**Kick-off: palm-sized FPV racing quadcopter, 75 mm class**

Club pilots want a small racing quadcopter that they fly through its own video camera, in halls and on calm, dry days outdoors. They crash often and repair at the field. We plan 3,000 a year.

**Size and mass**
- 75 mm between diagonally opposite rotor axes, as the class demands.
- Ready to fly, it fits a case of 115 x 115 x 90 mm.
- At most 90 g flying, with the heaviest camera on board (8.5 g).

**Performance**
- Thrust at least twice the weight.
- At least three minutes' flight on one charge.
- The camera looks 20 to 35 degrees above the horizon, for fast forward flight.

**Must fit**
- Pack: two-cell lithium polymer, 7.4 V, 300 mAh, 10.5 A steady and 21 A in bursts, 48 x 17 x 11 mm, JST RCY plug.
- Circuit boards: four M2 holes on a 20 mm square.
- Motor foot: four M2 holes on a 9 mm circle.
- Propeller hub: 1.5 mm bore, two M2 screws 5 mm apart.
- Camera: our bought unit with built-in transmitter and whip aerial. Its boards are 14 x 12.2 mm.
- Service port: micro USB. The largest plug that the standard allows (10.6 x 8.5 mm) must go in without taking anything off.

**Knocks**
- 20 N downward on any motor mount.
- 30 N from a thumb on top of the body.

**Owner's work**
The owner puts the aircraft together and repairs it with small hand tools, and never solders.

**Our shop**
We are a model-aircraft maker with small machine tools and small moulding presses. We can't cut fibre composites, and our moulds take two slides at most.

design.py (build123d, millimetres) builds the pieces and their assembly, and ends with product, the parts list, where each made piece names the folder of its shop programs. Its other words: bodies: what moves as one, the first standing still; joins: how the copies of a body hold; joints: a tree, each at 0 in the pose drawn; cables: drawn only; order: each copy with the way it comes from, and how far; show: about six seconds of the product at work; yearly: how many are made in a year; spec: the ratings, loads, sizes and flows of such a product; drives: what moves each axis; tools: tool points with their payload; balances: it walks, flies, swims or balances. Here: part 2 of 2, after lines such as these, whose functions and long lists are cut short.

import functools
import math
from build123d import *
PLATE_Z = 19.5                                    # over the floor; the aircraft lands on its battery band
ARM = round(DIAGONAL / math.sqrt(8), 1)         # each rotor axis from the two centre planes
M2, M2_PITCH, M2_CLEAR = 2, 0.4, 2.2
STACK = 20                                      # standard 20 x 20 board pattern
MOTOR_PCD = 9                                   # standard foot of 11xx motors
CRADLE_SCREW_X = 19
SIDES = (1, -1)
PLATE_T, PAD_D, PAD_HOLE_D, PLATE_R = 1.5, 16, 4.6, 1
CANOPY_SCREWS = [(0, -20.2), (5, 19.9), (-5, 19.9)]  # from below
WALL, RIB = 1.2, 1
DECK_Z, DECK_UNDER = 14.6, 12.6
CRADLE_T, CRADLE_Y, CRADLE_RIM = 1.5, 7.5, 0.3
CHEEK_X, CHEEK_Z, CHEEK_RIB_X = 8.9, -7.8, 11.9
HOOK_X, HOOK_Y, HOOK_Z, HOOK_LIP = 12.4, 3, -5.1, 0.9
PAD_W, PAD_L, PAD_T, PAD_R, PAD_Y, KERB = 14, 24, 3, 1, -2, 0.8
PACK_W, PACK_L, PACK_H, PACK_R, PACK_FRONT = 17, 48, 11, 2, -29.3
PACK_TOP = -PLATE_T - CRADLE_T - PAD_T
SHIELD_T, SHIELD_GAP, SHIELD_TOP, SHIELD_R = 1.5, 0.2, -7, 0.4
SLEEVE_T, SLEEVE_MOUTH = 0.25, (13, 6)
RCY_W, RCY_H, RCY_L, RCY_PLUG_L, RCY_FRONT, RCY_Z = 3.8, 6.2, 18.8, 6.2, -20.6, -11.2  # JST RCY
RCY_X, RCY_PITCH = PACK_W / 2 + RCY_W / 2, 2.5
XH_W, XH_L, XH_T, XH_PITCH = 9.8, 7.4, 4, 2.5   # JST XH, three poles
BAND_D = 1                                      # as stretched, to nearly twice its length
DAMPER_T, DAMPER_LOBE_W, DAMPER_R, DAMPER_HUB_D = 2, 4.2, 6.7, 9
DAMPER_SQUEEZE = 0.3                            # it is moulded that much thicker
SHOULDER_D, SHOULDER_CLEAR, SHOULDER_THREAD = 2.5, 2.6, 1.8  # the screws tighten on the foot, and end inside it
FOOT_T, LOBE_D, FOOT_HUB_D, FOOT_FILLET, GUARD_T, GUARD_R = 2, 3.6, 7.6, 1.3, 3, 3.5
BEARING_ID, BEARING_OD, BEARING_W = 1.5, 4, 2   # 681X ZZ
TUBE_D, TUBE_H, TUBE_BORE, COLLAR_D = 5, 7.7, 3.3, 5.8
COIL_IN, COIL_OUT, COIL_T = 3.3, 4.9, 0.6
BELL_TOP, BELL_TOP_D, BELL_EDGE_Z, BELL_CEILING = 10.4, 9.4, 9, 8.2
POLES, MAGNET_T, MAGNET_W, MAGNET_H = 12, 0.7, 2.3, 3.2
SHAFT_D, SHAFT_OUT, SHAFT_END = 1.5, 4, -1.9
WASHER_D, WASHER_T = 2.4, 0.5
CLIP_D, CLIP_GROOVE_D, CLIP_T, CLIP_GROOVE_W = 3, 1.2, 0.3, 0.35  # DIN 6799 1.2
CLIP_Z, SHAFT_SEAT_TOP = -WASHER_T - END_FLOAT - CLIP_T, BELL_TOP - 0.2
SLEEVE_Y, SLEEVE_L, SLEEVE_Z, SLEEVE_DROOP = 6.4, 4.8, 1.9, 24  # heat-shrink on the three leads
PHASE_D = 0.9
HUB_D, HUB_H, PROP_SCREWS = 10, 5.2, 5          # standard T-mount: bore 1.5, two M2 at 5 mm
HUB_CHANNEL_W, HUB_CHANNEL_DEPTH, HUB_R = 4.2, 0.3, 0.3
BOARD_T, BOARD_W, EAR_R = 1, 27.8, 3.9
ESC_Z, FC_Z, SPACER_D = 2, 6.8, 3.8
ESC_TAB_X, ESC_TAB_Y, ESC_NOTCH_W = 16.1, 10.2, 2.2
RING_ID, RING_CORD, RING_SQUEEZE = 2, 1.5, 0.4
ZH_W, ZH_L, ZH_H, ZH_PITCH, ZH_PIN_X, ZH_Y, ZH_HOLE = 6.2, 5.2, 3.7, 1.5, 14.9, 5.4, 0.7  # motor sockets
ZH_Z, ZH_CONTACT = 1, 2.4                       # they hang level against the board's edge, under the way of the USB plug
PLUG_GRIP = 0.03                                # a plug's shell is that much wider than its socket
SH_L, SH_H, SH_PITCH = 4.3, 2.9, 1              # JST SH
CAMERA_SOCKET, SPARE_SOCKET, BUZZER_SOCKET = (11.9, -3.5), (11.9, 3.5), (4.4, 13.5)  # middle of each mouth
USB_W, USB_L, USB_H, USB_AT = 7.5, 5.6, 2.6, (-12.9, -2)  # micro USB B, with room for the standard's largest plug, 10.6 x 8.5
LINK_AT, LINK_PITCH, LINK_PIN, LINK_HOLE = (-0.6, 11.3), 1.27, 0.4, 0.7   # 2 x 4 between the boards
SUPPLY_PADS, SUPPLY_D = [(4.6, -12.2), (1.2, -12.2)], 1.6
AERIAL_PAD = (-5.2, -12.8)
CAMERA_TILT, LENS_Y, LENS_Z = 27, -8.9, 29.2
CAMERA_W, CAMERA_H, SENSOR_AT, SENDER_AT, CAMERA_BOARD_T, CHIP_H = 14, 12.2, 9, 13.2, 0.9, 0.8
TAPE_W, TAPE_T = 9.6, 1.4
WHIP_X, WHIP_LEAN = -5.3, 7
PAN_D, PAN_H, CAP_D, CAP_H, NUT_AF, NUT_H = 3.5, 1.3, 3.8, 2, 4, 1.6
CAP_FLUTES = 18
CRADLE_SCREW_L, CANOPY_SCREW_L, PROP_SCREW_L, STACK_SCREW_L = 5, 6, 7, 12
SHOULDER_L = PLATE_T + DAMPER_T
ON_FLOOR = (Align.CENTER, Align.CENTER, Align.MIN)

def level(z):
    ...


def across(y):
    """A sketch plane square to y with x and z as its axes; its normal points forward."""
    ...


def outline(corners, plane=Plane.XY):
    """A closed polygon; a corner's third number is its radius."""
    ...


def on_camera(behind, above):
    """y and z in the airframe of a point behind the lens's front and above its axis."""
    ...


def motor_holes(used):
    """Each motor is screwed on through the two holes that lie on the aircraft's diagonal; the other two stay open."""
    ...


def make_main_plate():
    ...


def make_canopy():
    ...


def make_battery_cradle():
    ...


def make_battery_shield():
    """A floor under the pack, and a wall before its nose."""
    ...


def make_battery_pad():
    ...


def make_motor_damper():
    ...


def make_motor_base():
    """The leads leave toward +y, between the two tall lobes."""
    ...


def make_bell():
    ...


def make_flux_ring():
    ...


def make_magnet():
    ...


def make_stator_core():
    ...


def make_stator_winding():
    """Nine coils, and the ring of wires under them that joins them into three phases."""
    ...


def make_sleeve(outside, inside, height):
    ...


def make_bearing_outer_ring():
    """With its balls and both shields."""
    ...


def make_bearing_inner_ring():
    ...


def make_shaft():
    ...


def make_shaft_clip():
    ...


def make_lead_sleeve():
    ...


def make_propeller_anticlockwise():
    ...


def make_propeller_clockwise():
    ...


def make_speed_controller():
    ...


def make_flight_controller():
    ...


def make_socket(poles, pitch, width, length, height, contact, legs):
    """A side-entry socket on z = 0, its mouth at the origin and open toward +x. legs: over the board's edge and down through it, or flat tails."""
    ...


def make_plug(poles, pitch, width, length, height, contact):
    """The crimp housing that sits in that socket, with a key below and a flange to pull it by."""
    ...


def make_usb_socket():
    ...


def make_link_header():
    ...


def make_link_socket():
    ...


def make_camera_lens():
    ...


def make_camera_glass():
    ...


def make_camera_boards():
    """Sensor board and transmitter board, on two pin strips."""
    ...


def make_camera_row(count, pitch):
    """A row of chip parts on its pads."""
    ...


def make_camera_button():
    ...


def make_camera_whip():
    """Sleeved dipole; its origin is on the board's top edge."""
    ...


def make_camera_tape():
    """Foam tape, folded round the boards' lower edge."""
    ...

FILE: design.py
# ================================================================ battery
def pack_body(inset):
    with BuildPart(mode=Mode.PRIVATE) as body:
        with BuildSketch(across(inset)):
            RectangleRounded(PACK_W - 2 * inset, PACK_H - 2 * inset, PACK_R - inset)
        extrude(amount=2 * inset - PACK_L)
        chamfer(body.edges().group_by(Axis.Y)[0], 0.6)
        fillet(body.edges().group_by(Axis.Y)[-1], PACK_R - 0.4 - inset)
    return body.part


def make_battery_sleeve():
    """Shrink sleeve, open at the front; its origin is the middle of that end."""
    with BuildPart() as sleeve:
        add(pack_body(0))
        add(pack_body(SLEEVE_T), mode=Mode.SUBTRACT)
        with BuildSketch(across(0)), Locations((0, -0.8)):
            RectangleRounded(*SLEEVE_MOUTH, 2.2)
        extrude(amount=-1, mode=Mode.SUBTRACT)
    return sleeve.part


def make_battery_cells():
    """Two pouch cells, one on the other, bound by ribbed glass tape."""
    with BuildPart() as cells:
        add(pack_body(SLEEVE_T))
        with BuildSketch(across(SLEEVE_T)):
            Rectangle(PACK_W - 2, 0.25)
            with GridLocations(1.5, 0, 9, 1):
                Rectangle(0.25, PACK_H - 2)
        extrude(amount=-0.2, mode=Mode.SUBTRACT)
    return cells.part


def make_supply_socket():
    with BuildPart() as socket:
        Box(RCY_W, RCY_L, RCY_H, align=(Align.CENTER, Align.MIN, Align.CENTER))
        with Locations((0, RCY_L, 0)):
            Box(RCY_W - 1, 7, RCY_H - 1, align=(Align.CENTER, Align.MAX, Align.CENTER), mode=Mode.SUBTRACT)
        with Locations((RCY_W / 2, 2.4, 0)):
            Box(0.4, 3.6, RCY_H - 1, mode=Mode.SUBTRACT)
        with Locations(*((0, 0, side * RCY_PITCH / 2) for side in SIDES)):
            Box(2, 3, 2, align=(Align.CENTER, Align.MIN, Align.CENTER), mode=Mode.SUBTRACT)
    return socket.part


def make_battery_plug():
    """Its origin is at the socket's mouth."""
    with BuildPart() as plug:
        with Locations((0, -7, 0)):
            Box(RCY_W - 1, 7 + RCY_PLUG_L, RCY_H - 1 + PLUG_GRIP, align=(Align.CENTER, Align.MIN, Align.CENTER))
        with Locations(((RCY_W - 1) / 2, RCY_PLUG_L / 2 - 0.7, 0)):
            Box(0.4, RCY_PLUG_L - 2.8, RCY_H - 2.2, mode=Mode.SUBTRACT)
        with Locations((0, RCY_PLUG_L, 0)):
            Box(RCY_W, 1.6, RCY_H, align=(Align.CENTER, Align.MAX, Align.CENTER))
            with Locations(*((0, 0, side * RCY_PITCH / 2) for side in SIDES)):
                Box(2, 3, 2, align=(Align.CENTER, Align.MAX, Align.CENTER), mode=Mode.SUBTRACT)
    return plug.part


def make_balance_plug():
    """The wires enter at the origin, from -x."""
    with BuildPart() as plug:
        Box(XH_L, XH_W - 1.6, XH_T, align=(Align.MIN, Align.CENTER, Align.CENTER))
        Box(0.9, XH_W, XH_T + 0.6, align=(Align.MIN, Align.CENTER, Align.CENTER))
        with Locations((1, 0, XH_T / 2)), GridLocations(0, 2 * XH_PITCH + 1.6, 1, 2):
            Box(XH_L - 2, 0.7, 0.6, align=(Align.MIN, Align.CENTER, Align.MIN))
        with GridLocations(0, XH_PITCH, 1, 3):
            Box(2.5, 1.8, 2.4, align=(Align.MIN, Align.CENTER, Align.CENTER), mode=Mode.SUBTRACT)
            with Locations((XH_L, 0, 0)):
                Box(3, 0.9, 0.9, mode=Mode.SUBTRACT)
            with Locations((XH_L / 2 + 1, 0, -XH_T / 2)):
                Box(1.2, 1, 1, mode=Mode.SUBTRACT)
    return plug.part


def make_battery_band():
    """One loop: over the left hook, twice under plug and shield, and over the right hook."""
    r, y = BAND_D / 2, HOOK_Y + BAND_D / 2 + 0.1
    seat, top, bottom = CHEEK_X + WALL + r + 0.1, HOOK_Z + r, PACK_TOP - PACK_H - SHIELD_T - r
    plug = RCY_X + RCY_W / 2 + r
    turn = PACK_W / 2 - PACK_R + math.sqrt(2) * (PACK_R + r) - (PACK_R + SHIELD_T + r)  # on the right it rises from here at 45 degrees, and touches the pack's edge
    strand = [(seat, top), (seat + 0.6, top - 1.5), (plug, RCY_Z + RCY_H / 2 + 0.4), (plug, RCY_Z - RCY_H / 2 - 0.4), (turn, bottom), (-turn, bottom),
              (-turn - 2.8, bottom + 2.8), (-seat, CHEEK_Z), (-seat, top)]
    with BuildPart() as band:
        with BuildLine() as path:
            FilletPolyline((seat, 0, top), *((x, y, z) for x, z in strand), (-seat, 0, top), radius=0.7)
        with BuildSketch(Plane((seat, 0, top), z_dir=(0, 1, 0))):
            Circle(r)
        sweep(path=path.wire())
        mirror(about=Plane.XZ)
    return band.part


# ================================================================ standard parts
def make_pan_screw(length):
    with BuildPart() as screw:
        Cylinder(PAN_D / 2, PAN_H, align=ON_FLOOR)
        fillet(screw.edges().group_by(Axis.Z)[-1], 0.7)
        Cylinder(M2 / 2, length, align=(Align.CENTER, Align.CENTER, Align.MAX))
        chamfer(screw.edges().group_by(Axis.Z)[0], 0.2)
        cross = [(-1.1, PAN_H), (-0.3, 0.2), (0.3, 0.2), (1.1, PAN_H)]
        for plane in (Plane.XZ, Plane.YZ):
            extrude(outline(cross, plane), amount=0.25, both=True, mode=Mode.SUBTRACT)
    return screw.part


def make_shoulder_screw():
    with BuildPart() as screw:
        add(make_pan_screw(SHOULDER_L + SHOULDER_THREAD))
        Cylinder(SHOULDER_D / 2, SHOULDER_L, align=(Align.CENTER, Align.CENTER, Align.MAX))
    return screw.part


def make_cap_screw(length):
    with BuildPart() as screw:
        Cylinder(CAP_D / 2, CAP_H, align=ON_FLOOR)
        fillet(screw.edges().group_by(Axis.Z)[-1], 0.3)
        with BuildSketch(level(0.3)), PolarLocations(CAP_D / 2, CAP_FLUTES, 180 / CAP_FLUTES):
            Rectangle(0.2, 0.2, rotation=45)
        extrude(amount=CAP_H, mode=Mode.SUBTRACT)
        Cylinder(M2 / 2, length, align=(Align.CENTER, Align.CENTER, Align.MAX))
        chamfer(screw.edges().group_by(Axis.Z)[0], 0.2)
        with BuildSketch(level(CAP_H)):
            RegularPolygon(0.75, 6, major_radius=False)
        extrude(amount=-1.1, mode=Mode.SUBTRACT)
    return screw.part


def make_nut():
    with BuildPart() as nut:
        with BuildSketch():
            RegularPolygon(NUT_AF / 2, 6, major_radius=False)
        extrude(amount=NUT_H)
        revolve(outline([(M2 / 2, 0), (NUT_AF / 2, 0), (NUT_AF / 2 + 0.5, 0.3), (NUT_AF / 2 + 0.5, NUT_H - 0.3), (NUT_AF / 2, NUT_H), (M2 / 2, NUT_H)], Plane.XZ), Axis.Z, mode=Mode.INTERSECT)
    return nut.part


def make_stack_ring():
    with BuildPart() as ring:
        Torus((RING_ID + RING_CORD) / 2, RING_CORD / 2)
    return ring.part


# ================================================================ places
FRAME = Pos(0, 0, PLATE_Z)
CAMERA = FRAME * Pos(0, LENS_Y, LENS_Z) * Rot(-CAMERA_TILT, 0, 0)
ESC_TOP, FC_TOP = ESC_Z + BOARD_T, FC_Z + BOARD_T
PACK_Z, PACK_BACK = PACK_TOP - PACK_H / 2, PACK_FRONT + PACK_L
ZH_MOUTH = ESC_TAB_X + ZH_L
BALANCE = FRAME * Pos(-2, PACK_BACK + 5.4, -8.4) * Rot(-14, 0, 0)
# name, side in x, side in y, angle of the rotor as it stands
ROTORS = [("front left", 1, -1, 92), ("front right", -1, -1, 97), ("rear right", -1, 1, -92), ("rear left", 1, 1, -90)]
MOTORS = [FRAME * Pos(sx * ARM, sy * ARM, DAMPER_T) * Rot(0, 0, 90 + 90 * sy) for _, sx, sy, _ in ROTORS]
BELLS = [FRAME * Pos(sx * ARM, sy * ARM, DAMPER_T) * Rot(0, 0, angle) for _, sx, sy, angle in ROTORS]
HUBS = [bell * Pos(0, 0, BELL_TOP) for bell in BELLS]
MOTOR_SOCKETS = [FRAME * Pos(sx * ZH_MOUTH, sy * ZH_Y, ZH_Z) * Rot(0, 0, 90 - 90 * sx) for _, sx, sy, _ in ROTORS]
FROM_BELOW = Pos(0, 0, -PLATE_T) * Rot(180, 0, 20)
POSTS = [FRAME * Pos(sx * STACK / 2, sy * STACK / 2) for _, sx, sy, _ in ROTORS]
CRADLE_BOLTS = [FRAME * Pos(side * CRADLE_SCREW_X, 0) for side in SIDES]
SLEEVE = Pos(0, SLEEVE_Y, SLEEVE_Z) * Rot(-SLEEVE_DROOP, 0, 0)
BEARING_SEATS = (0, TUBE_H - BEARING_W)

if __name__ == "__main__":
    base, damper, bell, ring, magnet = make_motor_base(), make_motor_damper(), make_bell(), make_flux_ring(), make_magnet()
    core, winding, sleeve, shaft, clip = make_stator_core(), make_stator_winding(), make_lead_sleeve(), make_shaft(), make_shaft_clip()
    outer_ring, inner_ring = make_bearing_outer_ring(), make_bearing_inner_ring()
    washer = make_sleeve(WASHER_D, SHAFT_D + 0.05, WASHER_T)
    anticlockwise, clockwise = make_propeller_anticlockwise(), make_propeller_clockwise()
    cradle_screw, canopy_screw, stack_screw, motor_screw = make_pan_screw(CRADLE_SCREW_L), make_pan_screw(CANOPY_SCREW_L), make_pan_screw(STACK_SCREW_L), make_shoulder_screw()
    cap_screw, nut, o_ring = make_cap_screw(PROP_SCREW_L), make_nut(), make_stack_ring()
    low_spacer, high_spacer = make_sleeve(SPACER_D, M2 + 0.1, ESC_Z), make_sleeve(SPACER_D, M2 + 0.1, FC_Z - ESC_TOP)
    motor_socket, motor_plug = make_socket(3, ZH_PITCH, ZH_W, ZH_L, ZH_H, ZH_CONTACT, True), make_plug(3, ZH_PITCH, ZH_W, ZH_L, ZH_H, ZH_CONTACT)
    signal_socket = make_socket(4, SH_PITCH, 6, SH_L, SH_H, SH_H / 2, False)
    row, button = make_camera_row(6, 1.1), make_camera_button()
    sender_back = SENDER_AT + CAMERA_BOARD_T
    assembly = Compound(children=[
        FRAME * make_main_plate(),  # Main plate-1
        FRAME * make_canopy(),  # Canopy-1
        *[FRAME * Pos(*at) * FROM_BELOW * canopy_screw for at in CANOPY_SCREWS],  # Canopy screw
        FRAME * make_battery_cradle(),  # Battery cradle-1
        *[bolt * cradle_screw for bolt in CRADLE_BOLTS],  # Cradle screw
        *[bolt * Pos(0, 0, -PLATE_T - CRADLE_T - NUT_H) * Rot(0, 0, 30) * nut for bolt in CRADLE_BOLTS],  # Cradle nut
        *[motor * Pos(0, 0, -DAMPER_T - DAMPER_SQUEEZE / 2) * damper for motor in MOTORS],  # Motor damper
        *[FRAME * Pos(*at) * FROM_BELOW * motor_screw for at in motor_holes(True)],  # Motor screw
        *[motor * base for motor in MOTORS],  # Motor base
        *[motor * Rot(0, 0, 90) * core for motor in MOTORS],  # Stator core
        *[motor * Rot(0, 0, 90) * winding for motor in MOTORS],  # Stator winding
        *[motor * SLEEVE * sleeve for motor in MOTORS],  # Lead sleeve
        *[motor * Pos(0, 0, z) * outer_ring for motor in MOTORS for z in BEARING_SEATS],  # Bearing outer ring
        *[rotor * Pos(0, 0, z) * inner_ring for rotor in BELLS for z in BEARING_SEATS],  # Bearing inner ring
        *[rotor * bell for rotor in BELLS],  # Bell
        *[rotor * ring for rotor in BELLS],  # Flux ring
        *[rotor * Rot(0, 0, 360 * k / POLES) * magnet for rotor in BELLS for k in range(POLES)],  # Magnet
        *[rotor * shaft for rotor in BELLS],  # Shaft
        *[rotor * Pos(0, 0, CLIP_Z + CLIP_T) * washer for rotor in BELLS],  # Thrust washer
        *[rotor * Pos(0, 0, CLIP_Z) * clip for rotor in BELLS],  # Shaft clip
        HUBS[0] * anticlockwise,  # Red propeller anticlockwise-1
        HUBS[1] * clockwise,  # Red propeller clockwise-1
        HUBS[2] * anticlockwise,  # Smoke propeller anticlockwise-1
        HUBS[3] * clockwise,  # Smoke propeller clockwise-1
        *[hub * Pos(side * PROP_SCREWS / 2, 0, HUB_H - HUB_CHANNEL_DEPTH) * cap_screw for hub in HUBS for side in SIDES],  # Propeller screw
        *[post * Pos(0, 0, -PLATE_T) * Rot(180, 0, 0) * stack_screw for post in POSTS],  # Stack screw
        *[post * low_spacer for post in POSTS],  # Lower spacer
        *[post * Pos(0, 0, ESC_TOP) * high_spacer for post in POSTS],  # Upper spacer
        *[post * Pos(0, 0, FC_TOP + (RING_CORD - RING_SQUEEZE) / 2) * o_ring for post in POSTS],  # Stack ring
        *[post * Pos(0, 0, FC_TOP + RING_CORD - RING_SQUEEZE) * nut for post in POSTS],  # Stack nut
        FRAME * Pos(0, 0, ESC_Z) * make_speed_controller(),  # Speed controller-1
        *[place * motor_socket for place in MOTOR_SOCKETS],  # Motor socket
        *[place * motor_plug for place in MOTOR_SOCKETS],  # Motor plug
        FRAME * Pos(*LINK_AT, ESC_TOP) * make_link_header(),  # Link header-1
        FRAME * Pos(0, 0, FC_Z) * make_flight_controller(),  # Flight controller-1
        FRAME * Pos(*LINK_AT, FC_TOP) * make_link_socket(),  # Link socket-1
        *[FRAME * Pos(*at, FC_TOP) * signal_socket for at in (CAMERA_SOCKET, SPARE_SOCKET)],  # Signal socket
        FRAME * Pos(*CAMERA_SOCKET, FC_TOP) * make_plug(4, SH_PITCH, 6, SH_L, SH_H, SH_H / 2),  # Signal plug-1
        FRAME * Pos(*BUZZER_SOCKET, FC_TOP) * Rot(0, 0, 90) * make_socket(2, SH_PITCH, 4, SH_L, SH_H, SH_H / 2, False),  # Buzzer socket-1
        FRAME * Pos(*USB_AT, FC_TOP) * Rot(0, 0, 180) * make_usb_socket(),  # USB socket-1
        CAMERA * make_camera_tape(),  # Camera tape-1
        CAMERA * make_camera_lens(),  # Camera lens-1
        CAMERA * make_camera_glass(),  # Camera glass-1
        CAMERA * make_camera_boards(),  # Camera boards-1
        *[CAMERA * Pos(-1, sender_back, z) * row for z in (0, 1.9)],  # Camera chip row
        *[CAMERA * Pos(side * 5.9, SENSOR_AT, 1.4) * Rot(0, 90, 0) * Rot(0, 0, 180) * row for side in SIDES],  # Camera chip row
        CAMERA * Pos(0, SENSOR_AT, 5) * Rot(0, 0, 180) * row,  # Camera chip row
        *[CAMERA * Pos(4.4, y, CAMERA_H / 2) * button for y in (SENSOR_AT + CAMERA_BOARD_T, sender_back)],  # Camera button
        CAMERA * Pos(WHIP_X, sender_back, CAMERA_H / 2) * make_camera_whip(),  # Camera whip-1
        FRAME * Pos(0, PAD_Y, PACK_TOP) * make_battery_pad(),  # Battery pad-1
        FRAME * Pos(0, PACK_FRONT, PACK_Z) * make_battery_sleeve(),  # Battery sleeve-1
        FRAME * Pos(0, PACK_FRONT, PACK_Z) * make_battery_cells(),  # Battery cells-1
        FRAME * Pos(RCY_X, RCY_FRONT + RCY_L, RCY_Z) * make_battery_plug(),  # Battery plug-1
        BALANCE * make_balance_plug(),  # Balance plug-1
        FRAME * Pos(RCY_X, RCY_FRONT, RCY_Z) * make_supply_socket(),  # Supply socket-1
        FRAME * make_battery_shield(),  # Battery shield-1
        FRAME * make_battery_band(),  # Battery band-1
    ])


# ================================================================ product
def copies(name, *numbers):
    return [f"{name}-{k}" for k in numbers]


def of_motor(k, name, each=1):
    """The copies of a piece that belong to motor k, counted from 0."""
    return copies(name, *range(k * each + 1, (k + 1) * each + 1))


def m2_screw(kind, length, finish, grams):
    """The patch locks it, since rubber or plastic lies in each joint that it draws up."""
    return {"bought": f"{kind} M2x{length}, with locking patch", "material": "steel", "finish": finish, "grams": grams,
            "threads": [{"male": True, "d": M2, "pitch": M2_PITCH, "from": [0, 0, 0], "to": [0, 0, -length]}]}


def tapped_m2(x, y, z0, z1):
    return {"male": False, "d": M2, "pitch": M2_PITCH, "from": [x, y, z0], "to": [x, y, z1]}


def wire(d, finish, *stations):
    """stations: a point in the airframe, and the way the wire runs there."""
    return {"d": d, "finish": finish, "through": [["frame", [x, y, z + PLATE_Z], list(way)] for (x, y, z), way in stations]}


def spot(place, x, y, z):
    """A point of a placed piece, in the airframe."""
    return tuple((place * Pos(x, y, z)).position - FRAME.position)


PROPELLERS = ["Red propeller anticlockwise-1", "Red propeller clockwise-1", "Smoke propeller anticlockwise-1", "Smoke propeller clockwise-1"]
CAMERA_UNIT = ["Camera lens-1", "Camera glass-1", "Camera boards-1", *copies("Camera chip row", 1, 2, 3, 4, 5), *copies("Camera button", 1, 2), "Camera whip-1"]
RED, BLACK, WHITE = "#e5282d plastic", "#161618 plastic", "#f1eeea plastic"
RED_WIRE, BLACK_WIRE = "#e63320 rubber", "black rubber"
STATOR = "wound stator 1103, 9 teeth, 7500 KV, 0.2 mm laminations, with three sleeved leads"
PAN_SCREW = "cross-recess pan head screw JIS B 1111"
BEARING = "ball bearing 681X ZZ, 1.5 x 4 x 2"
CAMERA_NAME = "FPV camera 600 TVL with 25 mW 5.8 GHz transmitter and whip, 2.9 to 5.5 V, 1.4 W"
PACK = "lithium polymer pack 2S, 7.4 V, 300 mAh, 35 to 70 C, with JST RCY and XH balance plugs"

pieces = {
    "Main plate": {"folder": "main_plate", "material": "aluminium 7075-T6", "finish": "black anodised"},
    "Canopy": {"folder": "canopy", "material": "PC", "finish": RED},
    "Battery cradle": {"folder": "battery_cradle", "material": "PC", "finish": RED},
    "Battery pad": {"folder": "battery_pad", "material": "silicone", "finish": "black rubber"},
    "Battery shield": {"folder": "battery_shield", "material": "PC", "finish": BLACK},
    "Motor damper": {"folder": "motor_damper", "material": "silicone", "finish": "#d9262a rubber"},
    "Motor base": {"folder": "motor_base", "material": "aluminium 6061-T6", "finish": "black anodised",
                   "threads": [tapped_m2(sx * MOTOR_PCD / math.sqrt(8), sy * MOTOR_PCD / math.sqrt(8), 0, FOOT_T) for sx in SIDES for sy in SIDES]},
    "Bell": {"folder": "bell", "material": "aluminium 6061-T6", "finish": "black anodised", "threads": [tapped_m2(side * PROP_SCREWS / 2, 0, BELL_TOP, BELL_CEILING) for side in SIDES]},
    "Shaft": {"folder": "shaft", "material": "stainless steel 420", "finish": "steel"},
    "Flux ring": {"folder": "flux_ring", "material": "free-cutting steel 11SMnPb30", "finish": "blackened steel"},
    "Red propeller anticlockwise": {"folder": "propeller_anticlockwise", "material": "PC", "finish": "#f2373f translucent plastic"},
    "Red propeller clockwise": {"folder": "propeller_clockwise", "material": "PC", "finish": "#f2373f translucent plastic"},
    "Smoke propeller anticlockwise": {"folder": "propeller_anticlockwise", "material": "PC", "finish": "#4a3f3e translucent plastic"},
    "Smoke propeller clockwise": {"folder": "propeller_clockwise", "material": "PC", "finish": "#4a3f3e translucent plastic"},
    "Speed controller": {"folder": "speed_controller", "material": "FR4", "finish": BLACK},
    "Flight controller": {"folder": "flight_controller", "material": "FR4", "finish": BLACK},
    "Stator core": {"bought": STATOR, "material": "electrical steel", "finish": "steel", "grams": 0.9},
    "Stator winding": {"bought": STATOR, "material": "copper", "finish": "copper", "grams": 0.9},
    "Lead sleeve": {"bought": STATOR, "material": "rubber", "finish": "black rubber", "grams": 0.02},
    "Magnet": {"bought": "arc magnet N52, 12.8 across, 2.3 x 3.2 x 0.7", "material": "neodymium", "finish": "nickel", "grams": 0.039},
    # each bearing, each stator, the camera and the pack are one bought unit, drawn in several pieces
    "Bearing outer ring": {"bought": BEARING, "material": "bearing steel 100Cr6", "finish": "steel", "grams": 0.09},
    "Bearing inner ring": {"bought": BEARING, "material": "bearing steel 100Cr6", "finish": "steel", "grams": 0.04},
    "Thrust washer": {"bought": "brass shim washer 1.5 x 2.4 x 0.5", "material": "brass C260", "finish": "brass", "grams": 0.011},
    "Shaft clip": {"bought": "E-clip DIN 6799 1.2", "material": "spring steel", "finish": "blackened steel", "grams": 0.011, "flexible": True},
    "Propeller screw": m2_screw("socket cap screw for T-mount propellers,", PROP_SCREW_L, "blackened steel", 0.28),
    "Motor screw": {"bought": f"cross-recess pan head shoulder screw M2, shoulder {SHOULDER_D} x {SHOULDER_L}, thread {SHOULDER_THREAD} long, with locking patch",
                    "material": "steel", "finish": "blackened steel", "grams": 0.24,
                    "threads": [{"male": True, "d": M2, "pitch": M2_PITCH, "from": [0, 0, -SHOULDER_L], "to": [0, 0, -SHOULDER_L - SHOULDER_THREAD]}]},
    "Canopy screw": {"bought": f"cross-recess pan head thread-forming screw for plastics {M2} x {CANOPY_SCREW_L}", "material": "steel", "finish": "blackened steel", "grams": 0.19,
                     "threads": [{"male": True, "d": M2, "pitch": -0.7, "from": [0, 0, 0], "to": [0, 0, -CANOPY_SCREW_L]}]},
    "Cradle screw": m2_screw(PAN_SCREW, CRADLE_SCREW_L, "zinc steel", 0.19),
    "Stack screw": m2_screw(PAN_SCREW, STACK_SCREW_L, "blackened steel", 0.33),
    "Cradle nut": {"bought": "ISO4032 M2", "finish": "zinc steel"},
    "Stack nut": {"bought": "ISO4032 M2", "finish": "zinc steel"},
    "Lower spacer": {"bought": "nylon spacer M2, 3.8 x 2", "material": "PA6", "finish": RED, "grams": 0.02},
    "Upper spacer": {"bought": "nylon spacer M2, 3.8 x 3.8", "material": "PA6", "finish": RED, "grams": 0.035},
    "Stack ring": {"bought": f"ORING {RING_ID}x{RING_CORD}", "material": "silicone", "finish": "#ee4f22 rubber"},
    "Motor socket": {"bought": "side-entry socket, 3 poles, 1.5 mm pitch", "material": "PA6", "finish": WHITE, "grams": 0.13},
    "Motor plug": {"bought": "crimp plug, 3 poles, 1.5 mm pitch", "material": "PA6", "finish": WHITE, "grams": 0.1},
    "Signal socket": {"bought": "socket JST SM04B-SRSS-TB", "material": "PA6", "finish": "#e9e1d2 plastic", "grams": 0.08},
    "Signal plug": {"bought": "crimp plug JST SHR-04V-S-B", "material": "PA6", "finish": WHITE, "grams": 0.05},
    "Buzzer socket": {"bought": "socket JST SM02B-SRSS-TB", "material": "PA6", "finish": "#e9e1d2 plastic", "grams": 0.06},
    "USB socket": {"bought": "micro USB B socket, surface mount", "material": "stainless steel 304", "finish": "nickel", "grams": 0.25},
    "Link header": {"bought": "pin header 2 x 4, 1.27 mm pitch, surface mount", "material": "PA6", "finish": BLACK, "grams": 0.11},
    "Link socket": {"bought": "bottom-entry socket 2 x 4, 1.27 mm pitch", "material": "PA6", "finish": BLACK, "grams": 0.08},
    "Camera lens": {"bought": CAMERA_NAME, "material": "PC", "finish": BLACK, "grams": 1.2},
    "Camera glass": {"bought": CAMERA_NAME, "material": "glass", "finish": "#4b3558 plastic", "grams": 0.1},
    "Camera boards": {"bought": CAMERA_NAME, "material": "FR4", "finish": "#2a211e plastic", "grams": 1.9},
    "Camera chip row": {"bought": CAMERA_NAME, "material": "ceramic", "finish": "#cdbfa6 plastic", "grams": 0.02},
    "Camera button": {"bought": CAMERA_NAME, "material": "PA6", "finish": "#dcd9d4 plastic", "grams": 0.05},
    "Camera whip": {"bought": CAMERA_NAME, "material": "rubber", "finish": "#2b2b2d rubber", "grams": 0.8},
    "Camera tape": {"bought": f"double-sided foam tape {TAPE_T} thick, cut {TAPE_W} wide", "material": "foam", "finish": "black rubber", "grams": 0.05},
    "Battery sleeve": {"bought": PACK, "material": "PVC", "finish": "#ea2a2a plastic", "grams": 0.9},
    "Battery cells": {"bought": PACK, "material": "lithium polymer cells", "finish": "#e6e2de plastic", "grams": 16},
    "Battery plug": {"bought": PACK, "material": "PA6", "finish": "#ee3a22 plastic", "grams": 0.4},
    "Balance plug": {"bought": PACK, "material": "PA6", "finish": WHITE, "grams": 0.35},
    "Supply socket": {"bought": "socket JST RCY, 2 poles", "material": "PA6", "finish": "#ee3a22 plastic", "grams": 0.5},
    "Battery band": {"bought": "rubber band, 1.4 mm cord, 16 inside", "material": "rubber", "finish": "black rubber", "grams": 0.1},
}

bodies, joints, drives, joins, order, cables = {"frame": ["Main plate-1"]}, [], [], [], [], []
UP, DOWN = [0, 0, 1], [0, 0, -1]
put = lambda names, way, travel: {"put": names, "from": way, "travel": travel}
KV, VOLTS = 7500, 7.4
RATED_AMPS, PEAK_AMPS = 10.5 / 4, 21 / 4       # the pack's ratings, shared by four motors
TORQUE_AN_AMP = 60 / (2 * math.pi * KV)

for k, (name, sx, sy, angle) in enumerate(ROTORS):
    one = lambda piece: of_motor(k, piece)[0]
    magnets, outer, inner = of_motor(k, "Magnet", POLES), of_motor(k, "Bearing outer ring", 2), of_motor(k, "Bearing inner ring", 2)
    rotor = f"{name} rotor"
    bodies[rotor] = [one("Bell"), one("Flux ring"), *magnets, one("Shaft"), *inner, one("Thrust washer"), one("Shaft clip"), PROPELLERS[k], *of_motor(k, "Propeller screw", 2)]
    joints.append({"name": rotor, "type": "hinge", "on": "frame", "moves": rotor, "at": [sx * ARM, sy * ARM, PLATE_Z + DAMPER_T], "axis": [0, 0, -sx * sy]})
    # torques are before losses, and the speed is without a propeller, which pulls it down to two thirds
    drives.append({"joint": rotor, "by": [one("Stator core"), one("Flux ring")], "rated": round(RATED_AMPS * TORQUE_AN_AMP, 4), "peak": round(PEAK_AMPS * TORQUE_AN_AMP, 4), "speed": 6 * KV * VOLTS})
    joins += [*([ring, one("Motor base"), "press"] for ring in outer), [one("Stator core"), one("Motor base"), "glue"],
              [one("Flux ring"), one("Bell"), "glue"], *([magnet, one("Flux ring"), "glue"] for magnet in magnets),
              [one("Shaft"), one("Bell"), "press"], [one("Shaft clip"), one("Shaft"), "snap"],
              [one("Motor socket"), "Speed controller-1", "solder"], [one("Motor plug"), one("Motor socket"), "press"]]
    order += [
        # when its glue has set, the rotor is balanced with a dab of putty between two magnets
        {"group": rotor, "steps": [{"put": [one("Bell")]}, put([one("Shaft")], DOWN, 16), put([one("Flux ring")], DOWN, 14), put(magnets, DOWN, 14)]},
        {"group": f"{name} motor", "steps": [
            {"put": [one("Motor base")]}, put([outer[0], inner[0]], DOWN, 5), put([outer[1], inner[1]], UP, 5),
            put([one("Stator core"), one("Stator winding"), one("Lead sleeve")], UP, 12), put([f"@{rotor}"], UP, 16), put([one("Thrust washer")], DOWN, 4),
            put([one("Shaft clip")], [math.sin(math.radians(angle)), -math.cos(math.radians(angle)), 0], 10)]},
    ]

ALL = (1, 2, 3, 4)
joins += [["Camera tape-1", "Canopy-1", "glue"], ["Camera boards-1", "Camera tape-1", "glue"],
          ["Link header-1", "Speed controller-1", "solder"], ["Link socket-1", "Flight controller-1", "solder"],
          *([socket, "Flight controller-1", "solder"] for socket in ("Signal socket-1", "Signal socket-2", "Buzzer socket-1", "USB socket-1")),
          ["Signal plug-1", "Signal socket-1", "press"], ["Battery plug-1", "Supply socket-1", "press"],  # all plugs go in and out by hand
          ["Battery pad-1", "Battery cradle-1", "press"],  # pinched between the kerbs
          # the band is stretched over its hooks, with no knot
          ["Battery band-1", "Battery cradle-1", "tie"], ["Battery band-1", "Battery sleeve-1", "tie"], ["Battery band-1", "Supply socket-1", "tie"],
          ["Battery band-1", "Battery shield-1", "tie"]]
order += [
    {"group": "speed controller", "steps": [{"put": ["Speed controller-1"]}, put([*copies("Motor socket", *ALL), "Link header-1"], UP, 8)]},
    {"group": "flight controller", "steps": [{"put": ["Flight controller-1"]}, put([*copies("Signal socket", 1, 2), "Buzzer socket-1", "USB socket-1", "Link socket-1"], UP, 8)]},
    {"group": "canopy", "steps": [{"put": ["Canopy-1"]}, put(["Camera tape-1"], UP, 15),
                                  put(CAMERA_UNIT, [0, math.sin(math.radians(CAMERA_TILT)), math.cos(math.radians(CAMERA_TILT))], 20)]},
    # the supply socket hangs on the speed controller's leads, and is joined to the pack's plug before the pack is laid in
    {"group": "battery", "steps": [{"put": ["Battery sleeve-1", "Battery cells-1", "Battery plug-1", "Balance plug-1"]}, put(["Supply socket-1"], [0, -1, 0], 12)]},
    {"put": ["Main plate-1"]},
    put(["Battery cradle-1"], DOWN, 10), put(copies("Cradle screw", 1, 2), UP, 10), put(copies("Cradle nut", 1, 2), DOWN, 8),
    put(copies("Motor damper", *ALL), UP, 6), *(put([f"@{name} motor"], UP, 10) for name, *_ in ROTORS), put(copies("Motor screw", *range(1, 9)), DOWN, 10),
    put(copies("Stack screw", *ALL), DOWN, 20), put(copies("Lower spacer", *ALL), UP, 14), put(["@speed controller"], UP, 16),
    *(put([f"Motor plug-{k + 1}"], [sx, 0, 0], 8) for k, (_, sx, _, _) in enumerate(ROTORS)),
    put(copies("Upper spacer", *ALL), UP, 12), put(["@flight controller"], UP, 10), put(copies("Stack ring", *ALL), UP, 6), put(copies("Stack nut", *ALL), UP, 6),
    put(["@canopy"], UP, 25), put(copies("Canopy screw", 1, 2, 3), DOWN, 10), put(["Signal plug-1"], [1, 0, 0], 8),
    put(PROPELLERS, UP, 10), put(copies("Propeller screw", *range(1, 9)), UP, 10),
    put(["Battery pad-1"], DOWN, 10), put(["@battery"], DOWN, 15), put(["Battery shield-1"], DOWN, 15),
    {"put": ["Battery band-1"], "in_place": "wound"},  # stretched from hook to hook
]

# Supply rails, and what hangs on them:
#   VBAT, 7.4 V (8.4 V full), 10.5 A steady and 21 A in bursts, from the pack through the RCY plug and the red and black pair to the speed controller's 15 A fuse.
#     Each motor has three half bridges with gate drivers there (5.3 A peak, 3 A rms in a transistor), and three black leads from its plug.
#     Its idle phase is its only position sensor; its processor holds the duty down at low speed, and shuts a blocked motor off.
#     Behind a 1.5 A fuse, two pins of the link header take VBAT up to the flight controller; two return it, and four bring the throttle signals down.
#     The pack has no circuit of its own: the flight controller watches its voltage, and warns by its red lamps and over the radio; the charger balances the cells.
#   +5V, 1 A, from the flight controller's step-down converter: camera (0.28 A) through the signal plug in either four-pole socket; spare sockets for lamps and a buzzer.
#     A Schottky diode ahead of the converter keeps the USB port's 5 V off VBAT, so the speed controller is dead without the pack.
#   +3V3, 0.15 A each, from linear regulators: one for processor and motion sensor, one for the receiver, one for the speed controller's four processors.
#   The receiver's wire aerial is soldered to the flight controller. A radio switch disarms the motors; pulling the RCY plug cuts everything.
for motor, (_, sx, sy, _) in zip(MOTORS, ROTORS):
    way = lambda x, y, z: (sx * x, sy * y, z)
    slope = (0, -math.cos(math.radians(SLEEVE_DROOP)), -math.sin(math.radians(SLEEVE_DROOP)))
    for k in (-1, 0, 1):
        across_sleeve, twist = -k * PHASE_D * sx * sy, math.radians(120 * k)
        cables.append(wire(PHASE_D, BLACK_WIRE,
                           (spot(motor, across_sleeve, COIL_OUT - 0.4, GUARD_T + 0.2), way(0, -1, -0.9)),
                           (spot(motor * SLEEVE, across_sleeve, 0, 0), way(*slope)),
                           (spot(motor * SLEEVE, across_sleeve, SLEEVE_L, 0), way(*slope)),
                           (way(ARM + 1.2 + 0.6 * math.sin(twist), 11.3 - 0.3 * k, 2.2 - 0.6 * math.cos(twist)), way(0.3, -1, 0.45)),
                           (way(ARM + 0.2 + 0.7 * k, ZH_Y + 1.2 - k, 3.6 - 0.5 * math.cos(twist)), way(-1, -0.75 - 0.1 * k, 0.1)),
                           (way(ZH_MOUTH + 0.6, ZH_Y - k * ZH_PITCH, ZH_Z + ZH_CONTACT), way(-1, 0, 0))))

FORWARD, AFT, LEFT, RIGHT = (0, -1, 0), (0, 1, 0), (1, 0, 0), (-1, 0, 0)
PLUS_Z, MINUS_Z, ON_PAD, PLUG_BACK = RCY_Z + RCY_PITCH / 2, RCY_Z - RCY_PITCH / 2, ESC_TOP + SUPPLY_D / 2, RCY_FRONT + RCY_L + RCY_PLUG_L

cables += [
    wire(SUPPLY_D, RED_WIRE, ((*SUPPLY_PADS[0], ON_PAD), (0.4, -1, 0)), ((8.4, -18.6, 3.2), (0.6, -1, -0.35)), ((11.1, -25, -4.4), (0.05, 0, -1)), ((RCY_X, RCY_FRONT + 1, PLUS_Z), AFT)),
    wire(SUPPLY_D, BLACK_WIRE, ((*SUPPLY_PADS[1], ON_PAD), (0.7, -1, 0)), ((7, -19.9, 2.4), (0.75, -1, -0.5)), ((9.5, -26.2, -5.8), (0.1, -0.15, -1)), ((RCY_X, RCY_FRONT + 1, MINUS_Z), AFT)),
    wire(SUPPLY_D, RED_WIRE, ((-6.4, PACK_BACK - 0.3, -14.6), AFT), ((0.8, 28.6, -15), LEFT), ((9.5, 19.6, -11.4), (0.1, -1, 0.25)), ((RCY_X, PLUG_BACK - 1, PLUS_Z), FORWARD)),
    wire(SUPPLY_D, BLACK_WIRE, ((-6.4, PACK_BACK - 0.3, -12.2), AFT), ((2, 27.6, -12.6), LEFT), ((11, 19.6, -13), FORWARD), ((RCY_X, PLUG_BACK - 1, MINUS_Z), FORWARD)),
    *(wire(1, finish, ((-5.7 - 1.1 * k, PACK_BACK - 0.3, -9 - 0.4 * k), (0.15, 1, 0)), (spot(BALANCE, 1, k * XH_PITCH, 0), LEFT))
      for k, finish in ((-1, BLACK_WIRE), (0, "#4f5fc8 rubber"), (1, RED_WIRE))),
    wire(1.1, BLACK_WIRE, ((*AERIAL_PAD, FC_TOP + 0.55), (-0.3, -1, 0)), ((-8, -18, 5.2), (-0.4, -0.6, -1)), ((-9.8, -24, -2.8), (-0.3, -1, -0.55)), ((-13.6, -34.5, -5), (-0.3, -1, -0.15))),
]

UNDER_DECK, THIN_D = 11.4, 0.6
for pin, finish, k in ((1, BLACK_WIRE, -1), (4, RED_WIRE, 1)):  # the camera's pair: out of its plug, in a loop under the deck, and up through the window
    x, y, z = CAMERA_SOCKET[0] + 0.6, CAMERA_SOCKET[1] + (pin - 2.5) * SH_PITCH, FC_TOP + SH_H / 2
    cables.append(wire(THIN_D, finish, ((x, y, z), LEFT), ((x + 2.6, y + 2, z + 1), (0, 1, 0.5)), ((x, y + 4.1, UNDER_DECK), (-1, 0.3, 0)),
                       ((5.5 + 0.4 * k, 9, UNDER_DECK + 0.1), (-0.2, 1, 0)), ((2.6, 13.4 + 0.4 * k, UNDER_DECK), RIGHT), ((-0.4 * k, 9, UNDER_DECK + 0.2), (-0.1, -1, 0.1)),
                       ((-2.1 - 0.6 * k, 6.8 + 0.2 * k, DECK_Z + 0.1), (-1, -0.05, 0.85)), ((-6.7 - 0.35 * k, 5.4 + 0.2 * k, 17.2 - 0.2 * k), (-0.4, -1, 0.5)),
                       ((-6.1, *on_camera(SENDER_AT + CAMERA_BOARD_T + 0.2, -3 - 0.6 * k)), (0.2, -0.8, 1))))

product = {
    "name": "Micro FPV racing quadcopter, 75 mm",
    "yearly": 3000,
    "pieces": pieces, "bodies": bodies, "joins": joins, "joints": joints, "drives": drives, "cables": cables, "order": order,
    "tools": [{"on": "Canopy-1", "at": [0, LENS_Y, PLATE_Z + LENS_Z], "payload_kg": 0.0085}],  # the heaviest camera that it is sold with
    "balances": True,
    "show": [{"light": True, "seconds": 0.5},
             {"move": {joint["name"]: 360 for joint in joints}, "seconds": 1.5},
             {"move": {joint["name"]: 3240 for joint in joints}, "seconds": 4, "steady": True}],
    "spec": {"grams": 68, "volts": VOLTS,
             "loads": [{"on": "Motor base-1", "newtons": 20, "way": DOWN}, {"on": "Canopy-1", "newtons": 30, "way": DOWN, "at": [0, 0, PLATE_Z + DECK_Z]}],  # a knock and a thumb
             "mates": [["Flight controller-1", f"holes {STACK}"], ["Motor base-1", f"PCD {MOTOR_PCD}"]]},
}
